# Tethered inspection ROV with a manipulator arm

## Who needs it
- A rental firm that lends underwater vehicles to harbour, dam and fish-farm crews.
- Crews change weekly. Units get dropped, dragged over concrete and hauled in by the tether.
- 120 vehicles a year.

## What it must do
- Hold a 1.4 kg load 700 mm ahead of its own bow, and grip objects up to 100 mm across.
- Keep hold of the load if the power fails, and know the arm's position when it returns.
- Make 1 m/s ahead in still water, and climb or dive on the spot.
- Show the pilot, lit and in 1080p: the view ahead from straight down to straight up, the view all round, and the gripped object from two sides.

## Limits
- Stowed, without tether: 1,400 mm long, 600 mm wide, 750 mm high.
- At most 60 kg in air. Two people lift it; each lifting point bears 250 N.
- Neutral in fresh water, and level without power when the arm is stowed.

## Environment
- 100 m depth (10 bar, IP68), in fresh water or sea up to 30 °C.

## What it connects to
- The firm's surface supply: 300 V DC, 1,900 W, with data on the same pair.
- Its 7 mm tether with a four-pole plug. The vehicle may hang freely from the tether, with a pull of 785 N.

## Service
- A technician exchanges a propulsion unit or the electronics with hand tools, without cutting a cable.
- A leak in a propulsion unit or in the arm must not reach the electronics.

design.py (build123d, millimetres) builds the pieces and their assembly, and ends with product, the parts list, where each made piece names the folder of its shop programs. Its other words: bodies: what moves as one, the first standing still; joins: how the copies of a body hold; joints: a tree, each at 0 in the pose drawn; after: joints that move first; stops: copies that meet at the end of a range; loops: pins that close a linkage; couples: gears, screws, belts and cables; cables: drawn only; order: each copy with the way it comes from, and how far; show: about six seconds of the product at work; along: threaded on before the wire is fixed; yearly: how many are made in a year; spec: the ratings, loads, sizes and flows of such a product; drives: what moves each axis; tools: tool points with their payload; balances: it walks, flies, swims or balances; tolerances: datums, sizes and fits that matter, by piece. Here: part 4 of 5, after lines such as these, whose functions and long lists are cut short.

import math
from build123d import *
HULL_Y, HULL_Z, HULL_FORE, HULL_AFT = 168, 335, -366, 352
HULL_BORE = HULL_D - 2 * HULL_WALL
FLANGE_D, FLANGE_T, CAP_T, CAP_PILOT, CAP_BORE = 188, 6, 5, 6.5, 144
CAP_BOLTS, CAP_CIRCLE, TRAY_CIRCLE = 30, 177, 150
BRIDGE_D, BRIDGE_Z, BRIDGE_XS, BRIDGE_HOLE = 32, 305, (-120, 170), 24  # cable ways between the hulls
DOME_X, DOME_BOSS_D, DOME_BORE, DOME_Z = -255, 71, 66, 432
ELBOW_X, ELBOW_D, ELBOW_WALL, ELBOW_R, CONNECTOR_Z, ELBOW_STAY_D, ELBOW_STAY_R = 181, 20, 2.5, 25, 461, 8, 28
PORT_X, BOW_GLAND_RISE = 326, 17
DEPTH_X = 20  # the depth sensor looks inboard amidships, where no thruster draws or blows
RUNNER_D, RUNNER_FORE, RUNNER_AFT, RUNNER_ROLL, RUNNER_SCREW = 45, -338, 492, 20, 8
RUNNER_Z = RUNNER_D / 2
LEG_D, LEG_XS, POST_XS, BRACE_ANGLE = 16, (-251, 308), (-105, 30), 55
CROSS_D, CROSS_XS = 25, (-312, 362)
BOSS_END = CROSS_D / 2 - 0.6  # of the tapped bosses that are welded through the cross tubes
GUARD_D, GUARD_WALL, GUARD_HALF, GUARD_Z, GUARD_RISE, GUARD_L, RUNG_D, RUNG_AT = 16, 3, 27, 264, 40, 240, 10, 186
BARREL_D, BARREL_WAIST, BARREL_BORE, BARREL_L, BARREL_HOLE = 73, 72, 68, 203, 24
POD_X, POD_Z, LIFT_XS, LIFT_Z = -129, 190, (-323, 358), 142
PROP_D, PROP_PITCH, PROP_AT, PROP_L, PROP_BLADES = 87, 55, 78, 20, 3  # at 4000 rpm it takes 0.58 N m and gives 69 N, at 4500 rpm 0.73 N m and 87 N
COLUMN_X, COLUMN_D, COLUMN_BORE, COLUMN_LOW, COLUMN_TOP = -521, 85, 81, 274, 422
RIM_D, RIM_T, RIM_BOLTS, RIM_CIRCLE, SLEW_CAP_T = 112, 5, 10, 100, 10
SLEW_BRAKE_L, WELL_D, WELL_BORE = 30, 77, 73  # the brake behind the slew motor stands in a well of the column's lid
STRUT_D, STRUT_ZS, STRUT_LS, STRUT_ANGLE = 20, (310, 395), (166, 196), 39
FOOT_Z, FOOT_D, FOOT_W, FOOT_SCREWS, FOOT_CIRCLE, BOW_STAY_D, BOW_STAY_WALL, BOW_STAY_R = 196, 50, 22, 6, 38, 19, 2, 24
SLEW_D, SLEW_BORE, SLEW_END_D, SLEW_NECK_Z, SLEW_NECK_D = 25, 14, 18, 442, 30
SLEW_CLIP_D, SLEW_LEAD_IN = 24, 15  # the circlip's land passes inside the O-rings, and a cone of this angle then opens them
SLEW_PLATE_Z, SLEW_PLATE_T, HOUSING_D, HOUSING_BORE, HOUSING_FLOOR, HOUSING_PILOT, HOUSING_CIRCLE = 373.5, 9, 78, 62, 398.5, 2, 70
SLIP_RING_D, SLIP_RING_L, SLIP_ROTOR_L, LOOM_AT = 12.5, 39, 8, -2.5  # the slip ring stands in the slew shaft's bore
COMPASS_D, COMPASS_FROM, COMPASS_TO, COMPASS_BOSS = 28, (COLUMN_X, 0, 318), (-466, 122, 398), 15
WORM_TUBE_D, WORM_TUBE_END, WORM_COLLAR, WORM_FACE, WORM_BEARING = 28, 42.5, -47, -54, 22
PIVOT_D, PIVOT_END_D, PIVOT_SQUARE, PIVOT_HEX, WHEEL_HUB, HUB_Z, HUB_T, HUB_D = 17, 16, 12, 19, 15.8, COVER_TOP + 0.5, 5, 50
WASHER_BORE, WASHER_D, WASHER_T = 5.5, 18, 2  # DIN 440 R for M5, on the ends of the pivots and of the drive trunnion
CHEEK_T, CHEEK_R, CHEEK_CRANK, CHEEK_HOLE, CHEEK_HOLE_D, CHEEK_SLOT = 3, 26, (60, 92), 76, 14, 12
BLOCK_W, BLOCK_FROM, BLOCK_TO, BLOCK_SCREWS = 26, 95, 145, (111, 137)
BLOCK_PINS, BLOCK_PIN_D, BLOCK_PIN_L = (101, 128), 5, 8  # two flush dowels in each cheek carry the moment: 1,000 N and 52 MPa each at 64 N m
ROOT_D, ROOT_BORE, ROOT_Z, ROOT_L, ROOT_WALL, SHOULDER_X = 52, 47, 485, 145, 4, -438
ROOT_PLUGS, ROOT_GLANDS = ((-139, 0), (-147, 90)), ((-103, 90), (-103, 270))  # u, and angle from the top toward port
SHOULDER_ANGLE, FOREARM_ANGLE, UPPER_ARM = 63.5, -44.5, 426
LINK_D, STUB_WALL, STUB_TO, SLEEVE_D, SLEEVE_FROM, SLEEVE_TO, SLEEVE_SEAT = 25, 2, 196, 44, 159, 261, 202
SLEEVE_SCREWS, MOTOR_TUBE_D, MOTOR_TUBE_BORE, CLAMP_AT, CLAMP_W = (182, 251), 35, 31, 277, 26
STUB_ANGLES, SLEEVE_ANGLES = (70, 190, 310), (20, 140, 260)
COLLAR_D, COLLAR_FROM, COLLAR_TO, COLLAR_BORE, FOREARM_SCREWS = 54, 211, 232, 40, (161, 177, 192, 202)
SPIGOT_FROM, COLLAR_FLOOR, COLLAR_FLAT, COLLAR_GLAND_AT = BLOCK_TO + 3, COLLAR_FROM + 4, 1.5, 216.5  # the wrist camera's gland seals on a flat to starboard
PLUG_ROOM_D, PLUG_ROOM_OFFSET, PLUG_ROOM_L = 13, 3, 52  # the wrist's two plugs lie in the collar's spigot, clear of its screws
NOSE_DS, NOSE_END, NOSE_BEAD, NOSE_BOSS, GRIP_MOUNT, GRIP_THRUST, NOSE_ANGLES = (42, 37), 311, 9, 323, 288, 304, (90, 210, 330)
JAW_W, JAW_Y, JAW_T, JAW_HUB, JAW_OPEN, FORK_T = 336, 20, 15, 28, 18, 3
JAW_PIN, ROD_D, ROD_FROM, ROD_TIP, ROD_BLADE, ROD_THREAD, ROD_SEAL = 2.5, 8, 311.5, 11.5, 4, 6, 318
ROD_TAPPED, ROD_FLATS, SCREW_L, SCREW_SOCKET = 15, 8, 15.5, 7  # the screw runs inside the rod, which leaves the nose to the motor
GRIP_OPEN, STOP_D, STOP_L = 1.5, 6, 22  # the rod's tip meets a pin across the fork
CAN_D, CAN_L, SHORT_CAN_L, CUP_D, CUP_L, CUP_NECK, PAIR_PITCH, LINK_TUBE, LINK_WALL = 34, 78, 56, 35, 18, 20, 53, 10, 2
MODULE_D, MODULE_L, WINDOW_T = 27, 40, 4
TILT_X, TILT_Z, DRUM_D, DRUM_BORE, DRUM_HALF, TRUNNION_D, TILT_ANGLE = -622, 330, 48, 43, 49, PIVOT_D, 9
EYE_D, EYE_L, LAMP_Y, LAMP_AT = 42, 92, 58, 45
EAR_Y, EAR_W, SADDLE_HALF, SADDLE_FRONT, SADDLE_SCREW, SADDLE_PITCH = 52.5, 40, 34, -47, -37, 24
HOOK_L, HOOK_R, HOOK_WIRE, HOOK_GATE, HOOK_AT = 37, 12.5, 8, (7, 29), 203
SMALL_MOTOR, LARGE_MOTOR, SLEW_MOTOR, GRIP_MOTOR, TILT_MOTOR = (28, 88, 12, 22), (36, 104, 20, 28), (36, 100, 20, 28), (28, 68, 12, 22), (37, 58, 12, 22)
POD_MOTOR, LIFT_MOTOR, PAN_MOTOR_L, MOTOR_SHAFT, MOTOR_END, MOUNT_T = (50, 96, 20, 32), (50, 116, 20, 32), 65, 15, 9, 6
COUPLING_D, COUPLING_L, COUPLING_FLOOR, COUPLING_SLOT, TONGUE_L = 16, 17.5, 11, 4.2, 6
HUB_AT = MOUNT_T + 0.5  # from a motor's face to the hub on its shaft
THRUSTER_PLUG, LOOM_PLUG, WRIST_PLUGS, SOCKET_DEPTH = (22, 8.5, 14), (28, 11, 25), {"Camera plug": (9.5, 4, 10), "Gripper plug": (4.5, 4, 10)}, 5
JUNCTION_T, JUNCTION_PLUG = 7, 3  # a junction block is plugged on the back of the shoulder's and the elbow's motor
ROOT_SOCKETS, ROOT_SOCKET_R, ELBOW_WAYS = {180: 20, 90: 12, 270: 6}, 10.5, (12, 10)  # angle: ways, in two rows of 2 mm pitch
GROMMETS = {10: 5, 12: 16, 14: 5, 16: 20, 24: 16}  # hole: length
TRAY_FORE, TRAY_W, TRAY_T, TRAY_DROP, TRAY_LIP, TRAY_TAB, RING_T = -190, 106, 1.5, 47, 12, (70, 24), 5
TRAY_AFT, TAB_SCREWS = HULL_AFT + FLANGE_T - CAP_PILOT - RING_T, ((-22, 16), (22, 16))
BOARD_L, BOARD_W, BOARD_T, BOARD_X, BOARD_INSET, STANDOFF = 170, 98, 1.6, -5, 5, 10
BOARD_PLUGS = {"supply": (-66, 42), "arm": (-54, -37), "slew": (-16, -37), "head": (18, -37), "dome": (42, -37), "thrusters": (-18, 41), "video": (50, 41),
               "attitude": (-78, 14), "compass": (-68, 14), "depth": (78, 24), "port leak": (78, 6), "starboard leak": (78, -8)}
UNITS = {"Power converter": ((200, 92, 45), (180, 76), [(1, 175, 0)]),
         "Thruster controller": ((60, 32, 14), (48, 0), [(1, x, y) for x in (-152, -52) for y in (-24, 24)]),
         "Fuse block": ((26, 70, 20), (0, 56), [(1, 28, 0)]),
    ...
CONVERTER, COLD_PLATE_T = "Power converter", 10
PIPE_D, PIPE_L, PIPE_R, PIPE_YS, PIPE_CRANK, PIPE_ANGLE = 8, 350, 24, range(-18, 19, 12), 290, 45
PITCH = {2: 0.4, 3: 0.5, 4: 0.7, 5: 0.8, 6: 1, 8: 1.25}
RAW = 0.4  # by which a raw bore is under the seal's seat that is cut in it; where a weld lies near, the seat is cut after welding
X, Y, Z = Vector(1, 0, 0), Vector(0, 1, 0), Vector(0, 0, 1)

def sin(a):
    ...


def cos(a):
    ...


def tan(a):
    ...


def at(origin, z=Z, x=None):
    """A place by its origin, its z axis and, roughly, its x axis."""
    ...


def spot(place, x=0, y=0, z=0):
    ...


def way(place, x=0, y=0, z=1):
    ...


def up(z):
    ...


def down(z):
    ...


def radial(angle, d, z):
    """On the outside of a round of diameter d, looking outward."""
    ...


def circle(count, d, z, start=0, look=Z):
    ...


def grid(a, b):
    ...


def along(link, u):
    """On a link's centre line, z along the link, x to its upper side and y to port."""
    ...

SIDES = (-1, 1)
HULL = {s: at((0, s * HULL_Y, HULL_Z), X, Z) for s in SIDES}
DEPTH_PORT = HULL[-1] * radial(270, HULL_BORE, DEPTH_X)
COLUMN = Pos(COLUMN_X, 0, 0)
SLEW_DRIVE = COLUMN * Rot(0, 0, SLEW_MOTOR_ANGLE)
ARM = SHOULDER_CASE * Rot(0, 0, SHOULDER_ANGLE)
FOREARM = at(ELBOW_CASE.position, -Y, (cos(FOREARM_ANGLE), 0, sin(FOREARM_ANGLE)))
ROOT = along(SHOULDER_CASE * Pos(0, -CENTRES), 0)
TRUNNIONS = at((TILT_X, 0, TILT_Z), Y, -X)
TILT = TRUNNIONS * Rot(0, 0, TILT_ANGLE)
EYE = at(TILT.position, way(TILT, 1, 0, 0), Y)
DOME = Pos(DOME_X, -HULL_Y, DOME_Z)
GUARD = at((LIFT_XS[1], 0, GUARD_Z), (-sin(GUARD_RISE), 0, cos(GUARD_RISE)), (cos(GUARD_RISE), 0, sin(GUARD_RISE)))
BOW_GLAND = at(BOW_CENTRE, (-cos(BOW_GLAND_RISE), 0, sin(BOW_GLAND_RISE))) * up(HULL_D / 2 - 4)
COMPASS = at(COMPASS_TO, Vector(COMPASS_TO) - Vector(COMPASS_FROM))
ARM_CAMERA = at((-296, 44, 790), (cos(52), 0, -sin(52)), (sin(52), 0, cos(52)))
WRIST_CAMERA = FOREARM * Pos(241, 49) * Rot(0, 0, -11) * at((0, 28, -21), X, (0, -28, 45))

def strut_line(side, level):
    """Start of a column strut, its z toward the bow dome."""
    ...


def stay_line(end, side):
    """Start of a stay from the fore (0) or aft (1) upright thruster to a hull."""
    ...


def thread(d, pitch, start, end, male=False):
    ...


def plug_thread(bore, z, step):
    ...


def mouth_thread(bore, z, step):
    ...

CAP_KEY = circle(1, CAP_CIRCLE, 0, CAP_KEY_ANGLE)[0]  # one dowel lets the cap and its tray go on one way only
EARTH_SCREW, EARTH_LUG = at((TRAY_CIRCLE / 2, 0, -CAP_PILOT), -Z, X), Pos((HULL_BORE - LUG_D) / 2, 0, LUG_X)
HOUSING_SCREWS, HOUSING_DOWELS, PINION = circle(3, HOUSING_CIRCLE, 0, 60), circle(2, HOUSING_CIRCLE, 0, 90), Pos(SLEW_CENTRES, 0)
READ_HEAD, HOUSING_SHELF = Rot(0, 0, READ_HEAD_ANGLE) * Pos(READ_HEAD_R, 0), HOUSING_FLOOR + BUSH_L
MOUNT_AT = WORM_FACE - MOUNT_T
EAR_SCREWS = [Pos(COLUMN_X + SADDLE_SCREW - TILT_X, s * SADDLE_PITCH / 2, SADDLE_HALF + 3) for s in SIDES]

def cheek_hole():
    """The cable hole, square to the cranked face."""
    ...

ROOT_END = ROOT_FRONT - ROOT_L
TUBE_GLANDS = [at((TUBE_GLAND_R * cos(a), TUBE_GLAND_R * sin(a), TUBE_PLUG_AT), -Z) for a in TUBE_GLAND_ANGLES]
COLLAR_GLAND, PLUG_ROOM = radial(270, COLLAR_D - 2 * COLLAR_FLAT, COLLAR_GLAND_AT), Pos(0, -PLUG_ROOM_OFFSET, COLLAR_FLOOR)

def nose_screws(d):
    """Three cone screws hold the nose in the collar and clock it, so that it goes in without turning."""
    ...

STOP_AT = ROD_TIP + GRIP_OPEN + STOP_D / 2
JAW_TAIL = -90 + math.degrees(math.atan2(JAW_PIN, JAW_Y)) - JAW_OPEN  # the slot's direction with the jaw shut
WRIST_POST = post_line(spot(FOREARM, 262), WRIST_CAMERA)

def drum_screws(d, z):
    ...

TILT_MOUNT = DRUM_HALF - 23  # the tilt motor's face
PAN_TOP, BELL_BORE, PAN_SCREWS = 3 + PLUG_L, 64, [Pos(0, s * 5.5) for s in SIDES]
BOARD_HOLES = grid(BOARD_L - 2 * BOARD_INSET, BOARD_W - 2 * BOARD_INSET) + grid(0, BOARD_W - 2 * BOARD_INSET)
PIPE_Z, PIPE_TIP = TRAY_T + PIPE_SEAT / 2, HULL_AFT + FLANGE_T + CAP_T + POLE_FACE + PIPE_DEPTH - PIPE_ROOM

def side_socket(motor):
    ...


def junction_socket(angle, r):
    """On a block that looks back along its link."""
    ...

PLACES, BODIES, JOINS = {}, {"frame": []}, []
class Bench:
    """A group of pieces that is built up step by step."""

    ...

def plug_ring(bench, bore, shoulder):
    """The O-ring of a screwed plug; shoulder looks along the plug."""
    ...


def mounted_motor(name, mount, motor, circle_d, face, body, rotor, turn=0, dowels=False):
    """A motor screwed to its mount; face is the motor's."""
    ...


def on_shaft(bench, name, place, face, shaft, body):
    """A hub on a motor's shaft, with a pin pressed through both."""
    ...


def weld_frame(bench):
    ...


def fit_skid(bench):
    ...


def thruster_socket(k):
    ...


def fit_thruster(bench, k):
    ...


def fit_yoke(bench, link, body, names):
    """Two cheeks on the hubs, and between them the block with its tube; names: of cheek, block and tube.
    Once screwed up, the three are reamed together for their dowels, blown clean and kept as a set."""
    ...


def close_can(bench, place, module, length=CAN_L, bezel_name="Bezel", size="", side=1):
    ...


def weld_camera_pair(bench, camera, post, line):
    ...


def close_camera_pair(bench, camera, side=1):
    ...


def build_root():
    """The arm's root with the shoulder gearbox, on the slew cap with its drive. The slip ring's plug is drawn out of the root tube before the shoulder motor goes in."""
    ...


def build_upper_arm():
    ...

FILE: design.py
def build_gripper():
    bench, line = Bench("gripper", "forearm"), along(FOREARM, 0)
    nose, plates = bench.put("Gripper nose", line), [FOREARM * at((JAW_W, s * (JAW_T / 2 + 0.2), 0), Y * s) for s in SIDES]
    fork = bench.each("Fork plate", plates, weld=nose)
    weld_camera_pair(bench, WRIST_CAMERA, bench.put("Wrist camera post", WRIST_POST, weld=nose), WRIST_POST)
    close_camera_pair(bench, WRIST_CAMERA, [way(WRIST_CAMERA) * 15.5, way(FOREARM, 20, 80, 0)])
    bench.put("O-ring 8x1.5", line * up(ROD_SEAL + 1), travel=40)
    bench.put("Thrust bearing", line * up(GRIP_THRUST), -1, 95)
    face = line * up(GRIP_MOUNT)
    drive, motor = mounted_motor("gripper motor", "Small motor mount", "Gripper motor", GRIP_MOTOR[3], face, "forearm", "grip screw", dowels=True)
    drive.put("Thrust washer 8", face * up(MOUNT_T))
    screw = drive.put("Drive screw", line, body="grip screw")
    drive.put("Set screw M4x5", face * radial(0, COUPLING_D, HUB_AT + SCREW_SOCKET / 2), travel=10, body="grip screw")
    bench.fit(drive, -way(line), 110)
    bench.put("Gripper motor spacer", line, -1, 85)
    pusher = Bench("push rod", "rod")
    rod = pusher.put("Push rod", line)
    pusher.put("Jaw pin", line * radial(0, 14, JAW_W + JAW_PIN) * down(0), -1, press=rod)
    bench.fit(pusher, way(line), 50)
    for side, body in zip(SIDES, ("port jaw", "starboard jaw")):
        jaw, place = Bench(body, body), jaw_place(side)
        jaw.put("Jaw", place)
        jaw.put("Jaw bush", place * up(-JAW_T / 2 - 0.2), body="forearm")
        bench.fit(jaw, -way(place * Rot(0, 0, JAW_TAIL), 1, 0, 0), 50)
    bench.put("Hex bolt M5x30", [plates[1] * Pos(0, s * JAW_Y, FORK_T) for s in SIDES], travel=32)
    bench.put("Nut M5", [plates[0] * Pos(0, s * JAW_Y, FORK_T) for s in SIDES])
    stop = bench.put("Stop pin", along(FOREARM, 0) * radial(0, STOP_L, JAW_W + STOP_AT) * down(0), way(FOREARM, 0, -1, 0), press=fork)
    plug_ring(bench, COLLAR_BORE, line * down(COLLAR_TO))
    collar = Bench("wrist collar", "forearm")
    collar.put("Wrist collar", line)
    collar.put("Small gland", line * down(SPIGOT_FROM), travel=10)
    collar.put("Wrist gland", line * COLLAR_GLAND, travel=10)
    for name, place in WRIST_JOINTS.items():
        collar.put(name, place, travel=60)
    bench.fit(collar, -way(line), 30)
    bench.each("Cone screw M4x6", [line * p for p in nose_screws(COLLAR_BORE + 10.95)], travel=10)
    return bench, (screw, rod), (rod, stop), motor


def jaw_place(side):
    return FOREARM * at((JAW_W, 0, -side * JAW_Y), Y * side) * Rot(0, 0, JAW_OPEN)


def build_tilt_head():
    bench, lamps = Bench("tilt head", "tilt head"), [EYE * Pos(s * LAMP_Y, 0, LAMP_AT - CUP_L / 2) * Rot(0, 0, 90 + 90 * s) for s in SIDES]
    eye = bench.put("Bow camera tube", EYE, weld=bench.put("Tilt drum", TILT))
    for side, lamp in zip(SIDES, lamps):
        link = bench.put("Bow lamp link", EYE * at((0, 0, LAMP_AT), X * side, Z), weld=eye)
        bench.put("Short can", lamp, weld=bench.put("Lamp cup", lamp, Y * side, weld=link))
    for lamp in lamps:
        close_can(bench, lamp, "Lamp module", SHORT_CAN_L, "Black bezel")
    close_can(bench, EYE, "Bow camera module", EYE_L, "Bow camera bezel", "Bow camera ")
    face, ends = TRUNNIONS * up(TILT_MOUNT), [TILT * down(-DRUM_HALF), TILT * up(DRUM_HALF)]
    drive, motor = mounted_motor("tilt motor", "Tilt motor mount", "Tilt motor", TILT_MOTOR[3], face, "tilt head", "frame", TILT_ANGLE)
    on_shaft(drive, "Drive trunnion", TRUNNIONS, face, motor[1], "frame")
    for end, name in zip(ends, ("Drum cap", "Drum motor cap")):
        cap = Bench(name.lower(), "tilt head")
        cap.put(name, end)
        cap.put("O-ring 17x2", end * up(-1.2))
        plug_ring(cap, DRUM_BORE, end * down(0))
        if name == "Drum motor cap":
            cap.fit(drive, -Y, 40)
            cap.each("Button screw M3x6", [face * radial(a + TILT_ANGLE, 36, MOUNT_T / 2) for a in (0, 90)])
        bench.fit(cap, way(end), 90)
        bench.put("Thrust washer 17", end * up(3))  # the water presses each trunnion in with 230 N
    bench.each("Button screw M3x6", [TILT * p for p in drum_screws(DRUM_D, DRUM_HALF)], travel=10)
    ear = Bench("port ear")
    ear.put("Cable trunnion", EARS[0] * up(EAR_Y + 3), weld=ear.put("Port ear", EARS[0]))
    bench.fit(ear, -Y, 30)
    bench.put("Gland", EARS[0] * up(EAR_Y + 3), body="frame")
    bench.put("Starboard ear", EARS[1], body="frame")
    bench.put("Pivot washer", EARS[1] * up(EAR_Y + 3), body="frame")
    bench.put("Button screw M5x8", EARS[1] * up(EAR_Y + 3 + WASHER_T), body="frame")
    return bench, motor


def build_dome():
    bench = Bench("dome camera")
    bench.put("Dome base", DOME)
    plug_ring(bench, DOME_BORE, DOME * down(0))
    plug_ring(bench, BELL_BORE, DOME * up(3))
    motor = bench.unit(("Pan motor", "Pan motor shaft"), DOME * up(PAN_TOP - 3), ("frame", "pan"), -1, 45)
    bench.put("Cap screw M2x6", [DOME * p * up(PAN_TOP) for p in PAN_SCREWS])
    head, seat = Bench("pan head", "pan"), DOME * up(PAN_TOP + 1)
    JOINS.append([head.put("Camera carrier", seat), motor[1], "glue"])  # retaining compound on the flatted shaft
    head.put("Dome camera", seat * up(6))
    head.put("Cap screw M2x6", [seat * Pos(s * 10, 0) * down(2.5) for s in SIDES])
    bench.fit(head, Z)
    bench.put("Bell", DOME * up(3), travel=80)
    return bench, motor


def fit_converter(tray, floor):
    """Four screws from below draw converter, cold plate and tray together, with thermal paste under the converter."""
    _, pitches, [(_, x, y)] = UNITS[CONVERTER]
    cooler, seat = Bench("cooler"), floor * Pos(x, y, TRAY_T)
    plate = cooler.put("Cold plate", seat)
    cooler.put("Heat pipe", [floor * Pos(0, y + lane, PIPE_Z) for lane in PIPE_YS], -1, 60, glue=plate)  # thermally conductive epoxy
    tray.fit(cooler, [Z * 25, -X * 100, Z * 60])
    tray.put(CONVERTER, seat * up(COLD_PLATE_T), travel=50)
    tray.put("Button screw M3x16", [seat * p * down(-TRAY_T) for p in grid(*pitches)])


def build_cap(side, joint):
    cap = Bench(f"stern cap {side + 2}")
    if side < 0:
        cap.put("Stern dome", joint * up(CAP_T), weld=cap.put("Cap flange", joint))
    else:
        dome = cap.put("Starboard stern dome", joint * up(CAP_T), weld=cap.put("Starboard cap flange", joint))  # TIG, filler 5356
        cap.put("Dome pole", joint * up(CAP_T), travel=55, weld=dome)
    return cap


def fit_electronics(bench, side):
    tray, floor, hull = Bench(f"tray {side + 2}"), Pos(0, side * HULL_Y, HULL_Z - TRAY_DROP), HULL[side]
    tray.put("Tray", floor)
    foot = hull * (up(TRAY_FORE - RING_T) if side > 0 else down(TRAY_FORE))
    for name, place, x, look in (("Tray foot", foot, TRAY_FORE, -1), ("Tray ring", hull * up(TRAY_AFT), TRAY_AFT, 1)):
        tray.put(name, place, X * look)
        tray.put("Cap screw M4x12", [floor * at((x + look * RING_T, y, z), X * look) for y, z in TAB_SCREWS])
        tray.put("Nut M4", [floor * at((x - look * TRAY_T, y, z), X * -look) for y, z in TAB_SCREWS], travel=8)
    for name, (_, pitches, places) in UNITS.items():
        if seats := [floor * Pos(x, y) for s, x, y in places if s == side and name != CONVERTER]:
            seats = [s * (down(0) if name == "Leak probe" else up(TRAY_T)) for s in seats]
            tray.put(name, seats, travel=50)
            tray.put("Button screw M3x6", [s * p * down(-TRAY_T) for s in seats for p in grid(*pitches)])
    if side < 0:
        posts = [floor * Pos(BOARD_X, 0) * p for p in BOARD_HOLES]
        tray.put("Board spacer", [p * up(TRAY_T) for p in posts])
        tray.put("Button screw M3x6", [p * down(0) for p in posts])
        tray.put("Control board", floor * Pos(BOARD_X, 0, TRAY_T + STANDOFF))
        tray.put("Button screw M3x5", [p * up(TRAY_T + STANDOFF + BOARD_T) for p in posts])
    else:
        fit_converter(tray, floor)
    joint = hull * up(HULL_AFT + FLANGE_T)
    cap = build_cap(side, joint)
    cap.put("O-ring 158x2.5", joint * up(-3.25), -1)
    cap.put("Earth terminal", joint * EARTH_SCREW)
    cap.put("Cap screw M3x6", joint * EARTH_SCREW * up(0.8))
    cap.fit(tray, -X, 100)  # to starboard the heat pipes slide into the pole, pushing thermal paste back from the ends of its bores
    cap.put("Cap screw M3x10", [hull * p for p in circle(4, TRAY_CIRCLE, TRAY_AFT, 45, -Z)], travel=15)
    bench.put("Earth terminal", hull * EARTH_LUG, 1, 50)
    bench.put("Cap screw M3x6", hull * EARTH_LUG * up(0.8), 1, 50)
    bench.put("Dowel", hull * CAP_KEY * up(HULL_AFT), travel=12, press=f"Hull flange-{1 + (side > 0)}")
    bench.fit(cap, X, 570)
    bench.put("Cap screw M4x16", [joint * p for p in circle(CAP_BOLTS, CAP_CIRCLE, CAP_T)])
    nuts = [joint * p for p in circle(CAP_BOLTS, CAP_CIRCLE, -FLANGE_T, 0, -Z)]
    for k in range(0, CAP_BOLTS, 5):
        bench.put("Nut M4", nuts[k:k + 5], [-X * 6, way(nuts[k + 2], 14, 0, 0), X * 150])


def round_column(bench, name, z, look, lift):
    """Screws or nuts on a column flange, half of them from each side."""
    places = [COLUMN * p for p in circle(RIM_BOLTS, RIM_CIRCLE, z, 18, look)]
    for side in SIDES:
        bench.put(name, [p for p in places if p.position.Y * side > 0], [look * lift, Y * side * 60])


RUNNERS = {s: at((0, s * HULL_Y, RUNNER_Z), X, (0, s * cos(RUNNER_ROLL), sin(RUNNER_ROLL))) for s in SIDES}
CROSSES = [at((x, 0, RUNNER_Z), Y, X) for x in CROSS_XS]
BOW_WEIGHT = CROSSES[0] * radial(180 + RUNNER_ROLL, CROSS_D, 0)
ANODE = CROSSES[1] * radial(RUNNER_ROLL, CROSS_D, 0)
CONNECTOR = at((ELBOW_X + ELBOW_R + 2, -HULL_Y, CONNECTOR_Z), X)
EARS = [at(TILT.position, Y * s, X) for s in SIDES]
SHOULDER_BACK, ELBOW_BACK = ROOT * down(MOUNT_AT - LARGE_MOTOR[1]), UPPER_ARM + MOUNT_AT - SMALL_MOTOR[1]
LOOM_JOINT = SLEW_DRIVE * Pos(LOOM_AT, 0, SLEW_PLATE_Z - 10 - LOOM_PLUG[2])
WRIST_JOINTS = {name: along(FOREARM, 0) * PLUG_ROOM * Pos(x, 0, z) for name, x, z in zip(WRIST_PLUGS, (-1.5, 3), (-36, -22))}
COLUMN_PROBE = SLEW_DRIVE * Rot(0, 0, 195) * Pos(28, 0, COLUMN_LOW - RIM_T - 1 - SLEW_BRAKE_L)
HOOK = GUARD * at((HOOK_AT, -GUARD_HALF, 0.5), X, -Z)
GRIP = at((517, -GUARD_HALF, 311), (sin(28), 0, cos(28)), X)

vehicle = Bench("vehicle")
guard = weld_frame(vehicle)
lid = Bench("column lid")
column_lid = lid.put("Column lid", COLUMN * up(COLUMN_LOW - RIM_T))
lid.put("Foot hub", at((COLUMN_X, 0, FOOT_Z), Y), -Z, weld=lid.put("Foot post", COLUMN, -1, weld=column_lid))
lid.put("Column probe", COLUMN_PROBE, glue=column_lid)
lid.put("O-ring 78x2", COLUMN * up(COLUMN_LOW - RIM_T + 2.6))
vehicle.fit(lid, [-Z * 6, -X * 130])
round_column(vehicle, "Cap screw M4x16", COLUMN_LOW, Z, 17)
round_column(vehicle, "Nut M4", COLUMN_LOW - 2 * RIM_T, -Z, 8)
for s in SIDES:
    behind_stay, *others = (at((COLUMN_X, 0, FOOT_Z), Y * s) * p for p in circle(FOOT_SCREWS, FOOT_CIRCLE, FOOT_W / 2 + 3))
    vehicle.put("Button screw M4x8", behind_stay, [Y * s * 9, Z * 17, -X * 150])
    vehicle.put("Button screw M4x8", others, [Y * s * 9, -X * 150])
fit_skid(vehicle)
thruster_motors = [fit_thruster(vehicle, k) for k in range(4)]
sensor = Bench("compass")
compass_cap = sensor.put("Compass cap", COMPASS)
sensor.put("Compass module", COMPASS * up(-16), -1, glue=compass_cap)
plug_ring(sensor, 22, COMPASS * down(0))
vehicle.fit(sensor, way(COMPASS), 25)
head, tilt_motor = build_tilt_head()
vehicle.fit(head, -X)
for e in EARS:
    vehicle.put("Button screw M4x8", [e * p for p in EAR_SCREWS], travel=10)
root, shoulder_gears, shoulder_motor, slew_gears, slew_motor = build_root()
vehicle.fit(root, Z, 190)
round_column(vehicle, "Nut M4", COLUMN_TOP, -Z, 6)
fit_yoke(vehicle, ARM, "upper arm", ("Cheek", "Link block", "Arm stub"))
vehicle.put("Arm sleeve", along(ARM, 0), travel=45, body="upper arm")
vehicle.each("Cone screw M6x12", [along(ARM, 0) * radial(a, LINK_D + 19.5, SLEEVE_SCREWS[0]) for a in STUB_ANGLES], body="upper arm")
upper, elbow_gears, elbow_motor = build_upper_arm()
vehicle.fit(upper, way(ARM, 1, 0, 0), 90)
vehicle.each("Hex bolt M5x12", [along(ARM, 0) * radial(a, SLEEVE_D, SLEEVE_SCREWS[1]) for a in SLEEVE_ANGLES], body="upper arm")
fit_yoke(vehicle, FOREARM, "forearm", ("Elbow cheek", "Forearm block", "Forearm tube"))
gripper, grip_screw, grip_stop, grip_motor = build_gripper()
vehicle.fit(gripper, way(FOREARM, 1, 0, 0), 85)
vehicle.put("Button screw M3x5", [along(FOREARM, 0) * radial(90, LINK_D, w) for w in FOREARM_SCREWS], body="forearm")
dome, pan_motor = build_dome()
vehicle.fit(dome, Z, 70)
vehicle.put("Penetrator", BOW_GLAND * up(10))
vehicle.put("Depth sensor", DEPTH_PORT * up(18))
for s in SIDES:
    vehicle.put("Test plug", HULL[s] * radial(180, HULL_BORE, PORT_X) * up(18))
    fit_electronics(vehicle, s)
vehicle.unit(("Tether socket", "Tether plug"), CONNECTOR * up(7), ("frame", "frame"))
hook = vehicle.put("Snap hook", HOOK, [way(HOOK, -sum(HOOK_GATE) / 2, 0, 0), way(HOOK, 0, -40, 0)], linked=guard)
vehicle.put("Hook gate", HOOK * at((HOOK_GATE[0], HOOK_R, 0), X), "opened", crimp=hook)
vehicle.put("Rope grip", GRIP, Y)


# ------------------------------------------------------------------ what is made, and what is bought
STEEL, ALUMINIUM, BRONZE = "stainless steel 316", "aluminium 6061-T6", "phosphor bronze"
YELLOW, BRIGHT, DARK, BLACK, JACKET = "#e6bb00 paint", "stainless steel", "#45464c paint", "black paint", "#e6bb00 plastic"

# Hulls, frame, the arm's root, its shoulder yoke and the jaws are stainless. Turned housings high up, and the links beyond the sleeve, are anodised aluminium, or it would not float upright
MADE = {
    (STEEL, YELLOW): ["Port hull", "Starboard hull", "Port bow dome", "Starboard bow dome", "Stern dome", "Hull flange", "Cap flange", "Handle", "Hull bridge", "Dome boss", "Tether elbow", "Elbow stay",
                      "Connector boss", "Gland boss", "Plug boss", "Port boss", "Runner", "Trim weight", "Weight boss", "Bow cross tube", "Stern cross tube", "Side rail", "Rail post", "Leg", "Bow brace",
                      "Lower pod post", "Upper pod post", "Left pod stay", "Right pod stay", "Tank tube", "Tank dome", "Tank hanger", "Stern guard", "Port guard stay", "Starboard guard stay", "Guard rung",
                      "Thruster barrel", "Grille ring", "Long grille bar", "Short grille bar", "Grille tab", "Column", "Column flange", "Column lid", "Lower strut", "Upper strut", "Port bow stay",
                      "Starboard bow stay", "Stay flange", "Foot hub", "Foot post", "Compass tube", "Compass boss", "Slew shaft", "Gear case", "Worm tube", "Cheek", "Link block", "Root tube", "Root wall",
                      "Drive hub", "Arm stub", "Port ear", "Starboard ear", "Camera saddle"],
    (STEEL, BRIGHT): ["Hull rib", "Tank rib", "Tray rail", "Earth lug", "Ballast bar", "Heavy ballast bar", "Propeller shaft", "Coupling", "Pivot", "Jaw", "Push rod", "Cable trunnion", "Drive trunnion"],
    (ALUMINIUM, YELLOW): ["Runner cap", "Compass cap", "Case cover", "Worm cap", "Gripper nose", "Fork plate", "Lamp cup", "Camera cup", "Lamp link", "Bow lamp link", "Arm camera post",
                          "Wrist camera post", "Bow camera tube", "Tilt drum", "Drum cap", "Drum motor cap", "Motor tube", "Elbow case", "Elbow worm tube", "Forearm block", "Forearm tube",
                          "Starboard cap flange", "Dome pole"],
    (ALUMINIUM, DARK): ["Thruster nose", "Thruster tail", "Slew cap", "Root cap"],
    (ALUMINIUM, BLACK): ["Short can", "Black bezel", "Bow camera bezel"],
    (ALUMINIUM, "#74767e paint"): ["Arm sleeve"],
    (ALUMINIUM, "aluminium"): ["Can", "Bezel", "Wrist collar", "Thruster mount", "Large motor mount", "Small motor mount", "Tilt motor mount", "Elbow motor spacer", "Gripper motor spacer", "Motor tube plug",
                               "Bearing spacer", "Seal spacer", "Slew housing", "Slew plate", "Dome base", "Cold plate"],
    ("aluminium 5052-H32", YELLOW): ["Camera clamp", "Elbow cheek", "Starboard stern dome"],
    ("aluminium 5052-H32", "aluminium"): ["Tray"],
    ("case-hardening steel 16MnCr5", "steel"): ["Worm", "Slew gear", "Slew pinion"],
    (BRONZE, "bronze"): ["Drive screw", "Jaw bush"],
    ("acetal (POM)", "black plastic"): ["Tray ring", "Tray foot"],
    ("ASA", "black plastic"): ["Duct"],
    ("PA12", "black plastic"): ["Right propeller", "Left propeller", "Camera carrier"],
    ("FR4", "green plastic"): ["Control board"]}
THREADS = {
    "Dome boss": [mouth_thread(DOME_BORE, 0, -1)], "Dome base": [plug_thread(DOME_BORE, 0, -1), plug_thread(BELL_BORE, 3, 1)],
    "Connector boss": [thread(14, 1.5, 7, 0)], "Gland boss": [thread(12, 1.5, 10, 0)], "Plug boss": [thread(8, 1.25, 9, 0)], "Port boss": [thread(10, 1.5, 18, 7)],
    "Thruster barrel": [mouth_thread(BARREL_BORE, 0, 1), mouth_thread(BARREL_BORE, BARREL_L, -1)], "Thruster nose": [plug_thread(BARREL_BORE, 0, -1)], "Thruster tail": [plug_thread(BARREL_BORE, 0, -1)],
    "Propeller shaft": [thread(6, 1, PROP_AT + PROP_L + 10, PROP_AT + PROP_L - 1, True)],
    **{name: [mouth_thread(22, WORM_TUBE_END, -1)] for name in ("Worm tube", "Elbow worm tube")}, "Worm cap": [plug_thread(22, 0, -1)],
    "Root tube": [mouth_thread(ROOT_BORE, ROOT_END, 1)], "Root cap": [plug_thread(ROOT_BORE, 0, -1)],
    "Compass boss": [mouth_thread(22, 0, -1)], "Compass cap": [plug_thread(22, 0, -1)], "Weight boss": [thread(4, 0.7, BOSS_END, BOSS_END - 10)],
    "Wrist collar": [thread(8, 1.25, SPIGOT_FROM, SPIGOT_FROM + 8)], "Earth lug": [thread(3, 0.5, 0, -7)],
    "Drive screw": [thread(ROD_THREAD, PITCH[ROD_THREAD], GRIP_THRUST + SCREW_L, GRIP_THRUST + 2, True)], "Push rod": [thread(ROD_THREAD, PITCH[ROD_THREAD], ROD_FROM, ROD_FROM + ROD_TAPPED)],
    "Can": [thread(CAN_D, 1, CAN_L, CAN_L - 8, True)], "Short can": [thread(CAN_D, 1, SHORT_CAN_L, SHORT_CAN_L - 8, True)], "Bow camera tube": [thread(EYE_D, 1, EYE_L, EYE_L - 8, True)],
    "Bezel": [thread(CAN_D, 1, -8, -0.5)], "Black bezel": [thread(CAN_D, 1, -8, -0.5)], "Bow camera bezel": [thread(EYE_D, 1, -8, -0.5)], "Camera cup": [thread(12, 1.5, -CUP_NECK, 10 - CUP_NECK)],
    "Tilt drum": [mouth_thread(DRUM_BORE, -DRUM_HALF, 1)], "Drum cap": [plug_thread(DRUM_BORE, 0, -1)],
    "Cable trunnion": [thread(12, 1.5, 0, -13)], "Drive trunnion": [thread(5, 0.8, EAR_Y + 2.8, EAR_Y - 5.2)],
    "Pivot": [thread(5, 0.8, s * (HUB_Z + HUB_T - 0.2), s * (HUB_Z + HUB_T - 9.2)) for s in SIDES]}
SCREWS = {"Cap screw": "ISO4762", "Button screw": "ISO7380", "Countersunk screw": "ISO10642", "Hex bolt": "ISO4017", "Set screw": "ISO4026"}


def sockets(places, d, depth):
    return [{"male": False, "d": d, "pitch": PITCH[d], "from": tuple(p.position), "to": tuple(spot(p, z=-depth))} for p in places]


def bought(text, finish, grams=None, material=None, threads=None):
    return {k: v for k, v in {"bought": text, "finish": finish, "grams": grams, "material": material, "threads": threads}.items() if v}


def motor_pair(name, text, grams, threads):
    return {name: bought(text, "steel", grams, threads=threads), name + " shaft": bought(text, "steel", 8)}


SPRUNG = {"flexible": True}
ENCODER = "with batteryless multi-turn absolute encoder, RS-485"
PAN_MOTOR, SLIP_RING = f"DC gear motor 16 mm 24 V 1 W, 10 rpm 0.1 N m, {ENCODER}", "capsule slip ring 12.5 x 39, 24 ways of 2 A"
BOUGHT = {
    **motor_pair("Thruster motor", "brushless motor 50 mm 24 V 250 W 4000 rpm", 620, sockets(circle(4, POD_MOTOR[3], 0, 45), 3, 6)),
    **motor_pair("Lift motor", "brushless motor 50 mm 24 V 350 W 4500 rpm", 750, sockets(circle(4, LIFT_MOTOR[3], 0, 45), 3, 6)),
    **motor_pair("Slew motor", "DC gear motor 36 mm 24 V 12 W, 7 rpm 8 N m, 12 N m momentary, with a brake that closes without power and holds 8 N m at the output", 530, sockets(circle(4, SLEW_MOTOR[3], 0, 45), 3, 6)),
    **motor_pair("Shoulder motor", f"DC gear motor 36 mm 24 V 45 W, 80 rpm 3.5 N m, {ENCODER}", 470, sockets(circle(4, LARGE_MOTOR[3], 0, 45), 3, 6)),
    **motor_pair("Arm motor", f"DC gear motor 28 mm 24 V 20 W, 80 rpm 1.5 N m, {ENCODER}", 230, sockets(circle(4, SMALL_MOTOR[3], 0, 45), 3, 6)),
    **motor_pair("Gripper motor", "DC gear motor 28 mm 24 V 11 W, 120 rpm 0.55 N m", 170, sockets(circle(4, GRIP_MOTOR[3], 0, 45), 3, 6)),
    **motor_pair("Tilt motor", f"DC spur gear motor 37 mm 24 V 5 W, 5 rpm 2 N m, {ENCODER}", 190, sockets(circle(4, TILT_MOTOR[3], 0, 45), 3, 6)),
    "Pan motor": bought(PAN_MOTOR, "steel", 50, threads=sockets(PAN_SCREWS, 2, 4)), "Pan motor shaft": bought(PAN_MOTOR, "steel", 1),
    **{f"Bearing 688 {ring}": {"bought": "BEARING 688"} for ring in ("outer", "inner")},
    **{f"Bearing 3005 {ring}": bought("double-row angular-contact ball bearing 3005-2RS, 25 x 47 x 16", "steel", grams) for ring, grams in (("outer", 75), ("inner", 35))},
    **{f"Bearing 708 {ring}": bought("angular-contact ball bearing 708 A, 8 x 22 x 7", "steel", grams) for ring, grams in (("outer", 9), ("inner", 3))},  # face to face, for the worm's 1,700 N of thrust
    "Worm wheel": bought("throated worm wheel CuSn12Ni, module 1.5, 32 teeth, right hand, hexagon bore 19", "bronze", material=BRONZE), "Worm shim": bought("shim ring DIN 988 16 x 22 x 0.5", "steel", 0.7, "spring steel"),
    "Pinion bush": bought("sintered bronze bush 12 x 14 x 6", "bronze", 2, BRONZE), "Tolerance ring": bought("tolerance ring 18 x 20 x 10, torque-limiting at 19 N m", "steel", 1.5, "stainless spring steel 301"),
    "Encoder ring": bought("magnetic ring 25 x 36 x 7 on a steel hub, for an absolute encoder", "steel", 24), "Encoder head": bought("potted read head of an absolute encoder, 5 V RS-485", "black plastic", 3),
    "Slip ring": bought(SLIP_RING, "black plastic", 12), "Slip ring rotor": bought(SLIP_RING, "black plastic", 2), "Drive sleeve": bought("rubber drive sleeve 7.5 x 14 x 6, slit 4 wide", "black rubber", material="rubber NBR"),
    "Junction block": bought("plug-in junction block with three JST PHD sockets, 24 V", "white plastic", 9), "Elbow junction block": bought("plug-in junction block with two JST PHD sockets, 24 V", "white plastic", 5),
    **{f"Junction plug {ways}": bought(f"plug JST PHDR-{ways:02d}VS, {ways} ways of 3 A", "white plastic", 1) for ways in (*ROOT_SOCKETS.values(), *ELBOW_WAYS)},
    "Thruster plug": bought("plug MR60, 3 ways of 30 A", JACKET, 6), "Loom plug": bought("in-line plug and socket Micro-Fit 3.0, 18 ways of 5 A", "black plastic", 8),
    **{name: bought(f"in-line plug and socket PicoBlade, {ways} ways of 1 A", "white plastic", 0.5) for name, ways in zip(WRIST_PLUGS, (6, 2))},
    "Anode": bought("zinc anode 120 x 20 x 8 for a 25 tube", "zinc", material="zinc"), "Column probe": bought("leak probe 5 V, self-adhesive", "blue plastic", 1),
    "Thrust bearing": bought("thrust ball bearing F8-16M 8 x 16 x 5", "steel", 4), "Flanged bush": bought("flanged bush 17 x 19 x 8", "bronze", 6, BRONZE),
    "Thrust washer 17": bought("PTFE thrust washer 17 x 26 x 0.4", "white plastic", 0.3, "PTFE"), "Thrust washer 25": bought("PTFE thrust washer 25 x 36 x 1", "black plastic", 1.2, "PTFE"),
    "Thrust washer 8": bought("hardened thrust washer 8 x 16 x 0.5", "steel", 0.6, "spring steel"),
    "Lip seal": bought("rotary seal with PTFE lip, 8 x 16 x 5 FKM, 25 bar at 2 m/s", "black rubber", 1, "rubber FKM"),
    "Circlip 16": bought("snap ring of flat wire without lugs, SB 16 x 1", "steel", 0.5, "stainless spring steel 301") | SPRUNG,
    **{f"Circlip {d}": bought(f"circlip DIN 471 {d} x 1.2", "steel", grams, "stainless spring steel 301") | SPRUNG for d, grams in ((SLEW_END_D, 1), (SLEW_CLIP_D, 2))},
    "Dowel": bought("ISO2338 2.5x10", BRIGHT, material=STEEL), "Drive pin": bought("coiled spring pin ISO 8750 3 x 16 A4", BRIGHT, material=STEEL), "Stop pin": bought(f"ISO2338 {STOP_D}x{STOP_L}", BRIGHT, material=STEEL),
    "Jaw pin": bought("ISO2338 4x14", BRIGHT, material=STEEL), "Cheek pin": bought(f"ISO2338 {BLOCK_PIN_D}x{BLOCK_PIN_L}", YELLOW, material=STEEL),
    "Pivot washer": bought(f"large washer DIN 440 R {WASHER_BORE} x {WASHER_D} x {WASHER_T} A4", YELLOW, material=STEEL),
    "Nut M3": bought("ISO4032 M3", YELLOW, material=STEEL), "Nut M4": bought("ISO4032 M4", YELLOW, material=STEEL), "Nut M5": bought("ISO4032 M5", BRIGHT, material=STEEL), "Lock nut M6": bought("ISO7040 M6", BRIGHT, material=STEEL),
    "Board spacer": bought("hexagon spacer M3 x 10 female-female", "brass", 1.6, "brass C360", [thread(3, 0.5, 0, STANDOFF)]),
    "Gland": bought("cable gland M12 for 4 to 6 cable, 20 bar", "#55504a paint", 22, STEEL, [thread(12, 1.5, -8, 0, True)]),
    "Small gland": bought("cable gland M8 for 3.5 to 5 cable, 20 bar", BRIGHT, 8, STEEL, [thread(8, 1.25, -6, 0, True)]),
    "Wrist gland": bought("compression gland M6 with face O-ring, for 4.5 to 5.5 cable, 100 bar", BRIGHT, 8, STEEL, [thread(6, 1, -5, 0, True)]),
    **{name: bought("polyurethane potting compound", "black plastic", material="TPU") for name in ("Post potting", "Stay potting", "Strut potting")},
    "Heat pipe": bought(f"heat pipe {PIPE_D} x {PIPE_L}, sintered wick, 60 W, nickel-plated, cranked", "nickel", 50, "copper"),
    "Earth terminal": bought("ring terminal M3 for 1.5 mm2, tinned", "steel", 0.6, "copper"),
    **{f"Grommet {hole}": bought(f"rubber sleeve grommet for a {hole} hole, {length} long", "black rubber", material="rubber NBR") for hole, length in GROMMETS.items()},
    **{f"Cone screw M{d}x{length}": bought(f"set screw with cone point ISO 4027 M{d} x {length} A4", BRIGHT, material=STEEL, threads=[thread(d, PITCH[d], 0, 0.375 * d - length, True)]) for d, length in ((4, 6), (6, 12))},
    "Fill plug": bought("screw plug M8 with sealing ring", "brass", 13, "brass CW617N", [thread(8, 1.25, -7, 0, True)]), "Test plug": bought("vacuum test plug M10 A4", YELLOW, 24, STEEL, [thread(10, 1.5, -7, 0, True)]),
    "Depth sensor": bought("pressure sensor 30 bar I2C 5 V, M10", YELLOW, 20, STEEL, [thread(10, 1.5, -7, 0, True)]),
    "Camera connector": bought("underwater connector 6 pole, M12 bulkhead with plug", BRIGHT, 55, STEEL, [thread(12, 1.5, -8, 0, True)]),
    "Penetrator": bought("bulkhead cable gland M12, 150 m", BRIGHT, 40, STEEL, [thread(12, 1.5, -8, 0, True)]),
    "Tether socket": bought("underwater connector 4 pole 600 V 10 A", BRIGHT, 110, STEEL, [thread(14, 1.5, -7, 0, True)]), "Tether plug": bought("underwater connector 4 pole 600 V 10 A", BRIGHT, 150, STEEL),
    "Snap hook": bought("snap hook 8 x 70 with wide wire gate, A4", BRIGHT, 52, STEEL), "Hook gate": bought("snap hook 8 x 70 with wide wire gate, A4", BRIGHT, 0.3, "stainless spring steel 301") | SPRUNG, "Rope grip": bought("cable clamp for two 7 mm cables A4", BRIGHT, 14, STEEL),
    "Window": bought("toughened glass window 32 x 4", "clear", 8, "glass"), "Bow camera window": bought("toughened glass window 40 x 4", "clear", 12, "glass"),
    "Bell": bought("pressure dome 75 x 93, M66 x 1, 150 m", "clear", 75, "PC", [mouth_thread(BELL_BORE, 0, 1)]),
    "Camera module": bought("camera module 1080p 27 mm 24 V 2 W", "black plastic", 25), "Bow camera module": bought("camera module 1080p 35 mm 24 V 2 W", "black plastic", 45),
    "Lamp module": bought("LED module with reflector and driver 24 V 20 W", "aluminium", 35),
    "Dome camera": bought("camera module 1080p 24 V 2 W", "black plastic", 30, threads=sockets([Pos(s * 10, 0) * down(0) for s in SIDES], 2, 5)),
    "Compass module": bought("potted compass module I2C 5 V", "black plastic", 8),
    **{name: bought(text, finish, grams, threads=sockets([p * down(0) for p in grid(*UNITS[name][1])], 3, 6)) for name, text, finish, grams in (
        ("Power converter", "isolated DC-DC converter 300 V to 24 V 1800 W, baseplate-cooled, with fan and input fuse", "aluminium", 1200), ("Thruster controller", "brushless motor controller 24 V 30 A", "blue plastic", 45),
        ("Fuse block", "fuse block 24 V, 1 x 15 A, 2 x 20 A and 2 x 25 A", "black plastic", 50), ("Video encoder", "four-channel video encoder with serial port 24 V 6 W", "dark grey paint", 130),
        ("Tether modem", "powerline Ethernet modem 24 V 4 W", "green plastic", 60), ("Attitude sensor", "compass and attitude module I2C 5 V", "red plastic", 15), ("Leak probe", "leak probe 5 V", "blue plastic", 8))}}


# Aluminium plugs go into the steel with barrier paste on their threads, the starboard cap with it on its face and bolts, and the zinc anode, screwed on bare metal, wastes in their stead
PAINTED = ("Cap screw M3x12", "Cap screw M4x16", "Button screw M3x5", "Button screw M3x6", "Button screw M4x6", "Button screw M4x8", "Button screw M5x8", "Button screw M5x12", "Countersunk screw M4x16",
           "Hex bolt M4x8", "Hex bolt M5x12")


def piece_entry(name):
    kind, _, size = name.rpartition(" ")
    if kind in SCREWS:
        return bought(f"{SCREWS[kind]} {size}", YELLOW if name in PAINTED else BRIGHT, material=STEEL)
    if kind == "O-ring":
        return bought(f"ORING {size}", "black rubber", material="rubber NBR")
    if name in BOUGHT:
        return BOUGHT[name]
    material, finish = next(key for key, names in MADE.items() if name in names)
    return {"folder": name.lower().replace(" ", "_"), "material": material, "finish": finish, **({"threads": THREADS[name]} if name in THREADS else {})}


def copies(name, piece):
    return [piece.moved(place) for place in PLACES[name]]


# ------------------------------------------------------------------ cables
def laid(body, radius, *corners):
    """A run in straights through corners, with bends of this radius."""
    points = [Vector(p) for p in corners]
    ways = [(b - a).normalized() for a, b in zip(points, points[1:])]
    marks = [(points[0], ways[0])]
    for corner, before, after in zip(points[1:], ways, ways[1:]):
        cut = radius * tan(before.get_angle(after) / 2)
        marks += [(corner - before * cut, before), (corner + after * cut, after)]
    return [mark(body, p, d) for p, d in marks + [(points[-1], ways[-1])]]


def mark(body, point, direction):
    return [body, tuple(Vector(point)), tuple(Vector(direction).normalized())]


def cable(d, finish, *runs):
    return {"d": d, "finish": finish, "through": [point for run in runs for point in run]}


def wire(d, finish, *corners, body="frame"):
    return cable(d, finish, laid(body, 3.3 * d, *corners))


def backward(run):
    return [mark(body, point, -Vector(direction)) for body, point, direction in run[::-1]]


def inside(side, x, y, z):
    return Vector(x, side * HULL_Y + y, z)


def from_board(name, height):
    """Out of a plug of the control board, straight up to this height."""
    x, y = BOARD_PLUGS[name]
    return inside(-1, BOARD_X + x, y, TRAY_TOP + STANDOFF + BOARD_T), inside(-1, BOARD_X + x, y, height)


def from_unit(name, number, x, y, height):
    """Out of a terminal on top of a unit, straight up to this height."""
    (_, _, high), _, places = UNITS[name]
    side, x0, y0 = places[number]
    return inside(side, x0 + x, y0 + y, TRAY_TOP + COLD_PLATE_T * (name == CONVERTER) + high), inside(side, x0 + x, y0 + y, height)


def bridge(number, x, z, side):
    """Through a hull bridge, toward this side."""
    return [Vector(BRIDGE_XS[number] + x, s * side * 104, BRIDGE_Z + z) for s in SIDES]


STRUT_LEADS = [(3.2, 0, 7), (-3.5, 3, 4), (-3.5, -3, 3)]  # arm loom, slew loom and compass lead: where each lies in the port strut, and its diameter


def strut_run(lead, end):
    return [spot(strut_line(-1, 0), *STRUT_LEADS[lead][:2], z) for z in (215, end)]


def pod_lead(side):
    return inside(side, POST_XS[0], 0, 328), inside(side, POST_XS[0], 0, POD_Z), spot(thruster_socket(side > 0), z=THRUSTER_PLUG[2])


def lift_lead(end):
    """The cores lie side by side down the barrel's wall, and are plugged in from the nose end once the tail is screwed home."""
    beside, back = spot(stay_line(end, 1), z=BARREL_BORE / 2 - 3), spot(thruster_socket(2 + end), z=THRUSTER_PLUG[2])
    return wire(2.4, "black rubber", spot(stay_line(end, 1), z=42), beside, (beside.X, beside.Y, back.Z - 20), back - Z * 20, back)


def through_cheek(link, body, lane, gland, end):
    """In at the port cheek's hole, along the link and through a gland; lane is the offset to the link's upper side."""
    nose, ahead = along(link, 0) * gland * up(18), way(link, 1, 0, 0)
    run = laid(body, 15, spot(link, CHEEK_HOLE + 2, lane, cheek_hole().position.Z + 14), spot(link, CHEEK_HOLE - 3, lane, 0), spot(link, BLOCK_TO - 25, lane, 0))[:-1]
    return run + [mark(body, p, ahead) for p in (spot(link, min(gland.position.Z - 22, STUB_TO - 30), lane), nose.position, nose.position + ahead * (end - gland.position.Z + 18))]


def earth_terminal(side, seat, height):
    """Down from the ring terminal on a hull's lug or its stern cap to this height."""
    start = spot(HULL[side] * seat, -14, 0, 2)
    return start, Vector(start.X, start.Y, height)


def leak_lead(side, height):
    """From the probe, up through the tray's slot to this height."""
    return [inside(side, x, 10, z) for x, z in ((305, 275), (321, 275), (321, height))]


def beside_motor(d, start, u, angle):
    """A flat lead along the root tube's wall, past the shoulder motor and back into its plug on the junction block."""
    middle, end = (ROOT_BORE + LARGE_MOTOR[0]) / 2, spot(SHOULDER_BACK * junction_socket(angle, ROOT_SOCKET_R), z=JUNCTION_PLUG)
    turn = end.X - SHOULDER_X - 7
    return cable(d, GREY, laid("root", 3.1 * d, start, *((ROOT * radial(angle, middle, w)).position for w in (u, turn)), end - X * 7, end))


def wrist_cores(name, *corners):
    """From the end of the forearm's lead to one of the wrist's plugs, and from there on."""
    plug, length = WRIST_JOINTS[name], WRIST_PLUGS[name][2]
    behind = [mark("forearm", p, way(plug)) for p in (spot(FOREARM, WRIST_SPLIT), *([spot(plug, z=-15)] if name == "Gripper plug" else []), plug.position)]
    return [cable(1.5, GREY, behind), wire(1.5, GREY, spot(plug, z=length), spot(plug, z=length + 7), *corners, body="forearm")]


def head_spiral():
    """A flat lead, wound like a clock spring between the fixed trunnion and the tilt motor: the head's whole swing opens it by a quarter."""
    z, socket = 10 - DRUM_HALF, TILT * up(TILT_MOUNT) * side_socket(TILT_MOTOR)
    coil = [mark("frame" if a < 1080 else "tilt head", spot(TILT, r * cos(a), r * sin(a), z), way(TILT, -sin(a), cos(a), 0)) for a in range(270, 1171, 90) for r in [4.5 + a / 110]]
    return cable(1.2, GREY, [mark("frame", spot(TRUNNIONS, z=-DRUM_HALF + 4), Y), mark("frame", spot(TILT, -4.5, -2.5, z), way(TILT, -0.6, -1, 0))], coil,
                 [mark("tilt head", spot(TILT, -14, 9, z + 7), way(TILT, -1, -1.2, 0.9)), mark("tilt head", spot(socket, z=-5), -way(socket))])


def lamp_lead(camera, body):
    return wire(2, RED, spot(camera, 3.6, 0, 2.5), spot(camera, 3.6, 0, CUP_L / 2 + 0.5), spot(camera, PAIR_PITCH, 0, CUP_L / 2 + 0.5), spot(camera, PAIR_PITCH, 0, CAN_L - MODULE_L), body=body)


def into_camera(camera, body):
    return [mark(body, spot(camera, z=z), way(camera)) for z in (-CUP_NECK - 47, CAN_L - MODULE_L)]


def head_lead(offset, *corners):
    """From the outer end of the wound lead, past the tilt motor."""
    back, beside = TILT_MOUNT - TILT_MOTOR[1] - 2, (DRUM_BORE - RAW + TILT_MOTOR[0]) / 4
    return wire(2, RED, spot(TILT, -14, 9, back), spot(TILT, beside, offset, back), spot(TILT, beside, offset), *corners, body="tilt head")


RED, GREY, BLUE, EARTH = "red plastic", "grey plastic", "blue plastic", "green plastic"
TRAY_TOP, LOOM_TOP = HULL_Z - TRAY_DROP + TRAY_T, Vector(COLUMN_X, 0, SLEW_NECK_Z + 12)
PORT_GLAND, STARBOARD_GLAND = (ROOT * radial(a, ROOT_BORE + 4, u) for u, a in ROOT_GLANDS)
WRIST_OUTLET, ELBOW_PLUGS, WRIST_SPLIT = along(FOREARM, 0) * COLLAR_GLAND, ELBOW_BACK - JUNCTION_T - JUNCTION_PLUG, COLLAR_FLOOR - PLUG_ROOM_L + 1
LOOM_LANE, SLEW_SOCKET = spot(SLEW_DRIVE, LOOM_AT), (SLEW_DRIVE * PINION * up(SLEW_PLATE_Z) * side_socket(SLEW_MOTOR)).position
CAP_EARTH = up(HULL_AFT + FLANGE_T) * EARTH_SCREW
TETHER_LOOP = Vector(551, -GUARD_HALF, 378)
ESC, FUSES = "Thruster controller", "Fuse block"
# Supply:
#   300 V DC, 6.5 A, and earth: from the console's isolated supply, down the tether to the converter, which has an input fuse.
#     The latching stop button on the console, and its insulation monitor, open this supply's contactor, and so cut every drive.
#     Each hull has a welded earth lug, with a strap to its stern cap: the port one is wired to the socket, the starboard one to the converter, whose lead has three cores.
#     The converter's 120 W of loss goes from its baseplate through the cold plate and four heat pipes to the starboard cap and the sea; its fan only stirs the hull's air.
#     Each thruster motor's 55 to 75 W goes through its mount and tail into the water.
#   24 V, 73 A: from the converter to the fuse block, for the controllers of the side thrusters (13 A each, fused at 20), those of the lift thrusters (18 A, at 25) and the control board (11 A with the slew brake open, at 15). The board caps the thrusters at 58 A together.
#     On the board the 24 V of each thin lead has a fuse of its own: arm 3 A, slew brake 0.5 A, head 3 A, dome 0.5 A, video 1 A.
#   5 V inside, 1 A: from one regulator on the control board, for its controller, the attitude sensor and the depth sensor. It doesn't leave the port hull.
#   5 V outside, 1 A: from a second regulator, for the encoders and the compass. Each of the five leads has a resettable 0.2 A fuse, a blocking diode and a clamp,
#     and the encoders' bus has a TVS array at each plug and bears 24 V for good, so a pinched or flooded lead leaves the thrusters and the leak alarms at work.
# Drives and sensors:
#   four thruster motors: one 30 A controller each, three 1.5 mm2 cores through a potted pod post or pod stay; set points by the thruster loom. A flooded barrel trips its controller only
#   slew motor with its brake, and the encoder on the slew shaft: a 3.6 A bridge on the board, limited to 0.5 A, and a switch that opens the brake; slew loom
#   shoulder (2.9 A) and elbow (1.5 A) motors and their encoders, and gripper motor (0.53 A): three such bridges; arm loom, then the two outside loops.
#     The loom is plugged below and above the slip ring, which has two ways for each core over 2 A, so the ring and the slew drive come off without a cut.
#     Its braid has a way of its own and is clamped in each gland, which bonds the arm's links to the frame and its anode
#   tilt motor (0.4 A) and its encoder, bow camera and two lamps: a bridge and the lamp switch; head loom
#   pan motor (0.3 A) and its encoder, and dome camera: a bridge; two dome leads
#   arm and wrist cameras and their lamps: the lamp switch; arm loom
#   attitude sensor and depth sensor: I2C plugs of the board; compass: an I2C line of its own; leak probes of the hulls: one input; that of the column, into which the root tube drains: another, by the slew loom
#   The worms and the gripper's screw lock themselves, and the slew motor's brake closes without power.
#   All five encoders are absolute and share one RS-485 pair, so these axes know their place when the power returns; the gripper stops by its current.
#   Video and commands go by the encoder and the modem up the tether.
CABLES = [
    # tether: from its plug, through the clamp and round the snap hook, back through the clamp and away
    cable(7, JACKET, laid("frame", 26, spot(CONNECTOR, z=103), (342, -HULL_Y, CONNECTOR_Z), (372, -82, 410), (410, -55, 250), spot(GRIP, -4.2, 0, -75), spot(GRIP, -4.2, 0, 5)),
          [mark("frame", TETHER_LOOP + Vector(cos(a), 0, sin(a)) * 22, (sin(a), 0, -cos(a))) for a in (165, 100, 35, -30)],
          laid("frame", 0, spot(GRIP, 4.2, 0, 5), spot(GRIP, 4.2, 0, -30)), [mark("frame", *p) for p in (((479, -60, 185), (0, -0.3, -1)), ((527, -100, 66), (2, -1, -2.6)), ((650, -150, 3.5), (3, -1, 0)))]),
    cable(4, RED, laid("frame", ELBOW_R, spot(CONNECTOR, 0, -2.5), (ELBOW_X, 2.5 - HULL_Y, CONNECTOR_Z), (ELBOW_X, 2.5 - HULL_Y, 345), bridge(1, -4, 3, 1)[0], inside(1, BRIDGE_XS[1] - 4, -46, BRIDGE_Z + 3))),
    cable(3, BLUE, laid("frame", ELBOW_R, spot(CONNECTOR, 0, 3), (ELBOW_X, -3 - HULL_Y, CONNECTOR_Z), (ELBOW_X, -3 - HULL_Y, 350), *from_unit("Tether modem", 0, 10, -3, 350)[::-1])),
    # earth
    cable(2.5, EARTH, laid("frame", ELBOW_R - 4, spot(CONNECTOR, -4, 0), (ELBOW_X + 4, -HULL_Y, CONNECTOR_Z - 4), (ELBOW_X + 4, -HULL_Y, 400)),
          laid("frame", 9, (ELBOW_X + 4, -HULL_Y, 395), (ELBOW_X + 4, -HULL_Y, 375), *earth_terminal(-1, EARTH_LUG, 375)[::-1])),
    wire(2.5, EARTH, *from_unit("Power converter", 0, 90, 0, 375), *earth_terminal(1, EARTH_LUG, 375)[::-1]),
    *(wire(2.5, EARTH, *earth_terminal(s, EARTH_LUG, 382), *earth_terminal(s, CAP_EARTH, 382)[::-1]) for s in SIDES),
    # 24 V
    *(wire(6, finish, *from_unit("Power converter", 0, -90, y, 372), *from_unit(FUSES, 0, 0, y, 372)[::-1]) for y, finish in ((4, RED), (-4, "black plastic"))),
    *(wire(4, RED, *from_unit(FUSES, 0, 0, y, z), *from_unit(ESC, k, 22, y - UNITS[ESC][2][k][2], z)[::-1]) for k, (y, z) in enumerate(((-13, 338), (13, 338), (-22, 326), (22, 326)))),
    wire(5, RED, *from_unit(FUSES, 0, 0, -30, 344), inside(1, BRIDGE_XS[0] + 6, -20, 344), *bridge(0, 6, 4, -1), inside(-1, BRIDGE_XS[0] + 6, 25, 338), *from_board("supply", 338)[::-1]),
    # thrusters
    wire(4, "black rubber", *from_unit(ESC, 2, -22, 0, 322), (BRIDGE_XS[0], 136, 322), *bridge(0, 0, -1, -1), inside(-1, BRIDGE_XS[0], 30, 328), *pod_lead(-1)),
    wire(4, "black rubber", *from_unit(ESC, 3, -22, 0, 328), *pod_lead(1)),
    wire(4, "black rubber", *from_unit(ESC, 0, -22, 0, 324), spot(stay_line(0, 1), z=175), spot(stay_line(0, 1), z=42)), lift_lead(0),
    wire(4, "black rubber", *from_unit(ESC, 1, -22, 0, 354), inside(1, 50, -58, 354), spot(stay_line(1, 1), z=142), spot(stay_line(1, 1), z=42)), lift_lead(1),
    wire(3, GREY, *from_board("thrusters", 322), (BRIDGE_XS[0] - 6, -124, 322), *bridge(0, -6, 4, 1), (BRIDGE_XS[0] - 6, 124, 320), *from_unit(ESC, 0, 4, -4, 320)[::-1]),
    *(wire(2, GREY, *from_unit(ESC, a, 0, 8 * s, 314), *from_unit(ESC, b, -6, 8 * t, 314)[::-1]) for a, s, b, t in ((0, 1, 1, -1), (1, 1.5, 3, 1.5), (3, -1, 2, 1))),

    # video link and sensors
    wire(5, GREY, *from_board("video", 336), *from_unit("Video encoder", 0, -35, 20, 336)[::-1]),
    wire(4, BLUE, *from_unit("Video encoder", 0, 35, -20, 332), *from_unit("Tether modem", 0, -25, -20, 332)[::-1]),
    wire(3, GREY, *from_board("attitude", 316), *from_unit("Attitude sensor", 0, 0, 10, 316)[::-1]),
    wire(3, GREY, *from_board("depth", 326), (DEPTH_X, -140, HULL_Z), spot(DEPTH_PORT, z=11)),
    wire(2, GREY, *from_board("port leak", 320), *leak_lead(-1, 320)[::-1]),
    wire(2, GREY, *from_board("starboard leak", 328), (BRIDGE_XS[1] + 6, -135, 328), *bridge(1, 6, 0, 1), (298, 112, 308), (321, 130, 302), *leak_lead(1, 302)[::-1]),
    # column: arm loom, slew loom, compass and leak probe
    cable(7, GREY, laid("frame", 23, *from_board("arm", 336), inside(-1, -290, -30, 330), *strut_run(0, 18), LOOM_LANE + Z * (STRUT_ZS[0] + 3.2), LOOM_JOINT.position)),
    wire(7, GREY, spot(LOOM_JOINT, z=LOOM_PLUG[2]), LOOM_LANE + Z * SLEW_PLATE_Z),
    wire(4, GREY, *from_board("slew", 345), inside(-1, -290, -40, 335), *strut_run(1, 0), spot(strut_line(-1, 0), SLEW_SOCKET.Z - STRUT_ZS[0], STRUT_LEADS[1][1]), SLEW_SOCKET),
    wire(3, GREY, *from_board("compass", 326), inside(-1, -290, -15, 322), *strut_run(2, 16), spot(COLUMN, 22, 0, 322), spot(at(COMPASS_FROM, way(COMPASS)), z=36), spot(COMPASS, z=-16)),
    wire(1.5, GREY, spot(COLUMN_PROBE, -4, 0, 4.5), SLEW_SOCKET),
    *(wire(1.6, finish, *(spot(SLEW_DRIVE * READ_HEAD, x, 0, z) for z in (HOUSING_SHELF, SLEW_SOCKET.Z + x)), SLEW_SOCKET + Z * x) for x, finish in ((-1, RED), (1, BLUE))),  # the encoder's supply and bus pairs
    # arm: from the slip ring's rotor and from each gland to the junction block
    wire(7, GREY, spot(COLUMN, z=SLEW_PLATE_Z + SLIP_RING_L + SLIP_ROTOR_L), LOOM_TOP, body="root"),
    beside_motor(1.5, LOOM_TOP, COLUMN_X - SHOULDER_X, 180),
    *(beside_motor(1.2, (ROOT * radial(angle, ROOT_BORE + 4, u)).position, u, angle) for u, angle in ROOT_GLANDS),
    cable(5, JACKET, [mark("root", spot(PORT_GLAND, z=z), -Y) for z in (0, 30)], [mark("root", (-518, -84, 453), X), mark("root", (-450, -56, 503), (2, 0.5, 3))],
          through_cheek(ARM, "upper arm", 2.7, TUBE_GLANDS[0], ELBOW_PLUGS)),
    cable(5, JACKET, backward(through_cheek(ARM, "upper arm", -2.7, TUBE_GLANDS[1], ELBOW_PLUGS)),
          [mark("upper arm", (-364, -88, 556), (1, -0.5, 0)), mark("upper arm", (-249, -106, 628), (1, 0, 1.6)), mark("forearm", (-211, -74, 784), (1, 1, 4))],
          through_cheek(FOREARM, "forearm", 0, down(SPIGOT_FROM), WRIST_SPLIT)),
    cable(5, JACKET, [mark("root", spot(STARBOARD_GLAND, z=z), Y) for z in (0, 30)], [mark("root", (-522, 150, 515), (1, 0.5, 2)), mark("upper arm", (-436, 98, 779), (1, -1.6, 4)), mark("upper arm", (-370, 52, 853), (1, -0.4, 0))], into_camera(ARM_CAMERA, "upper arm")),
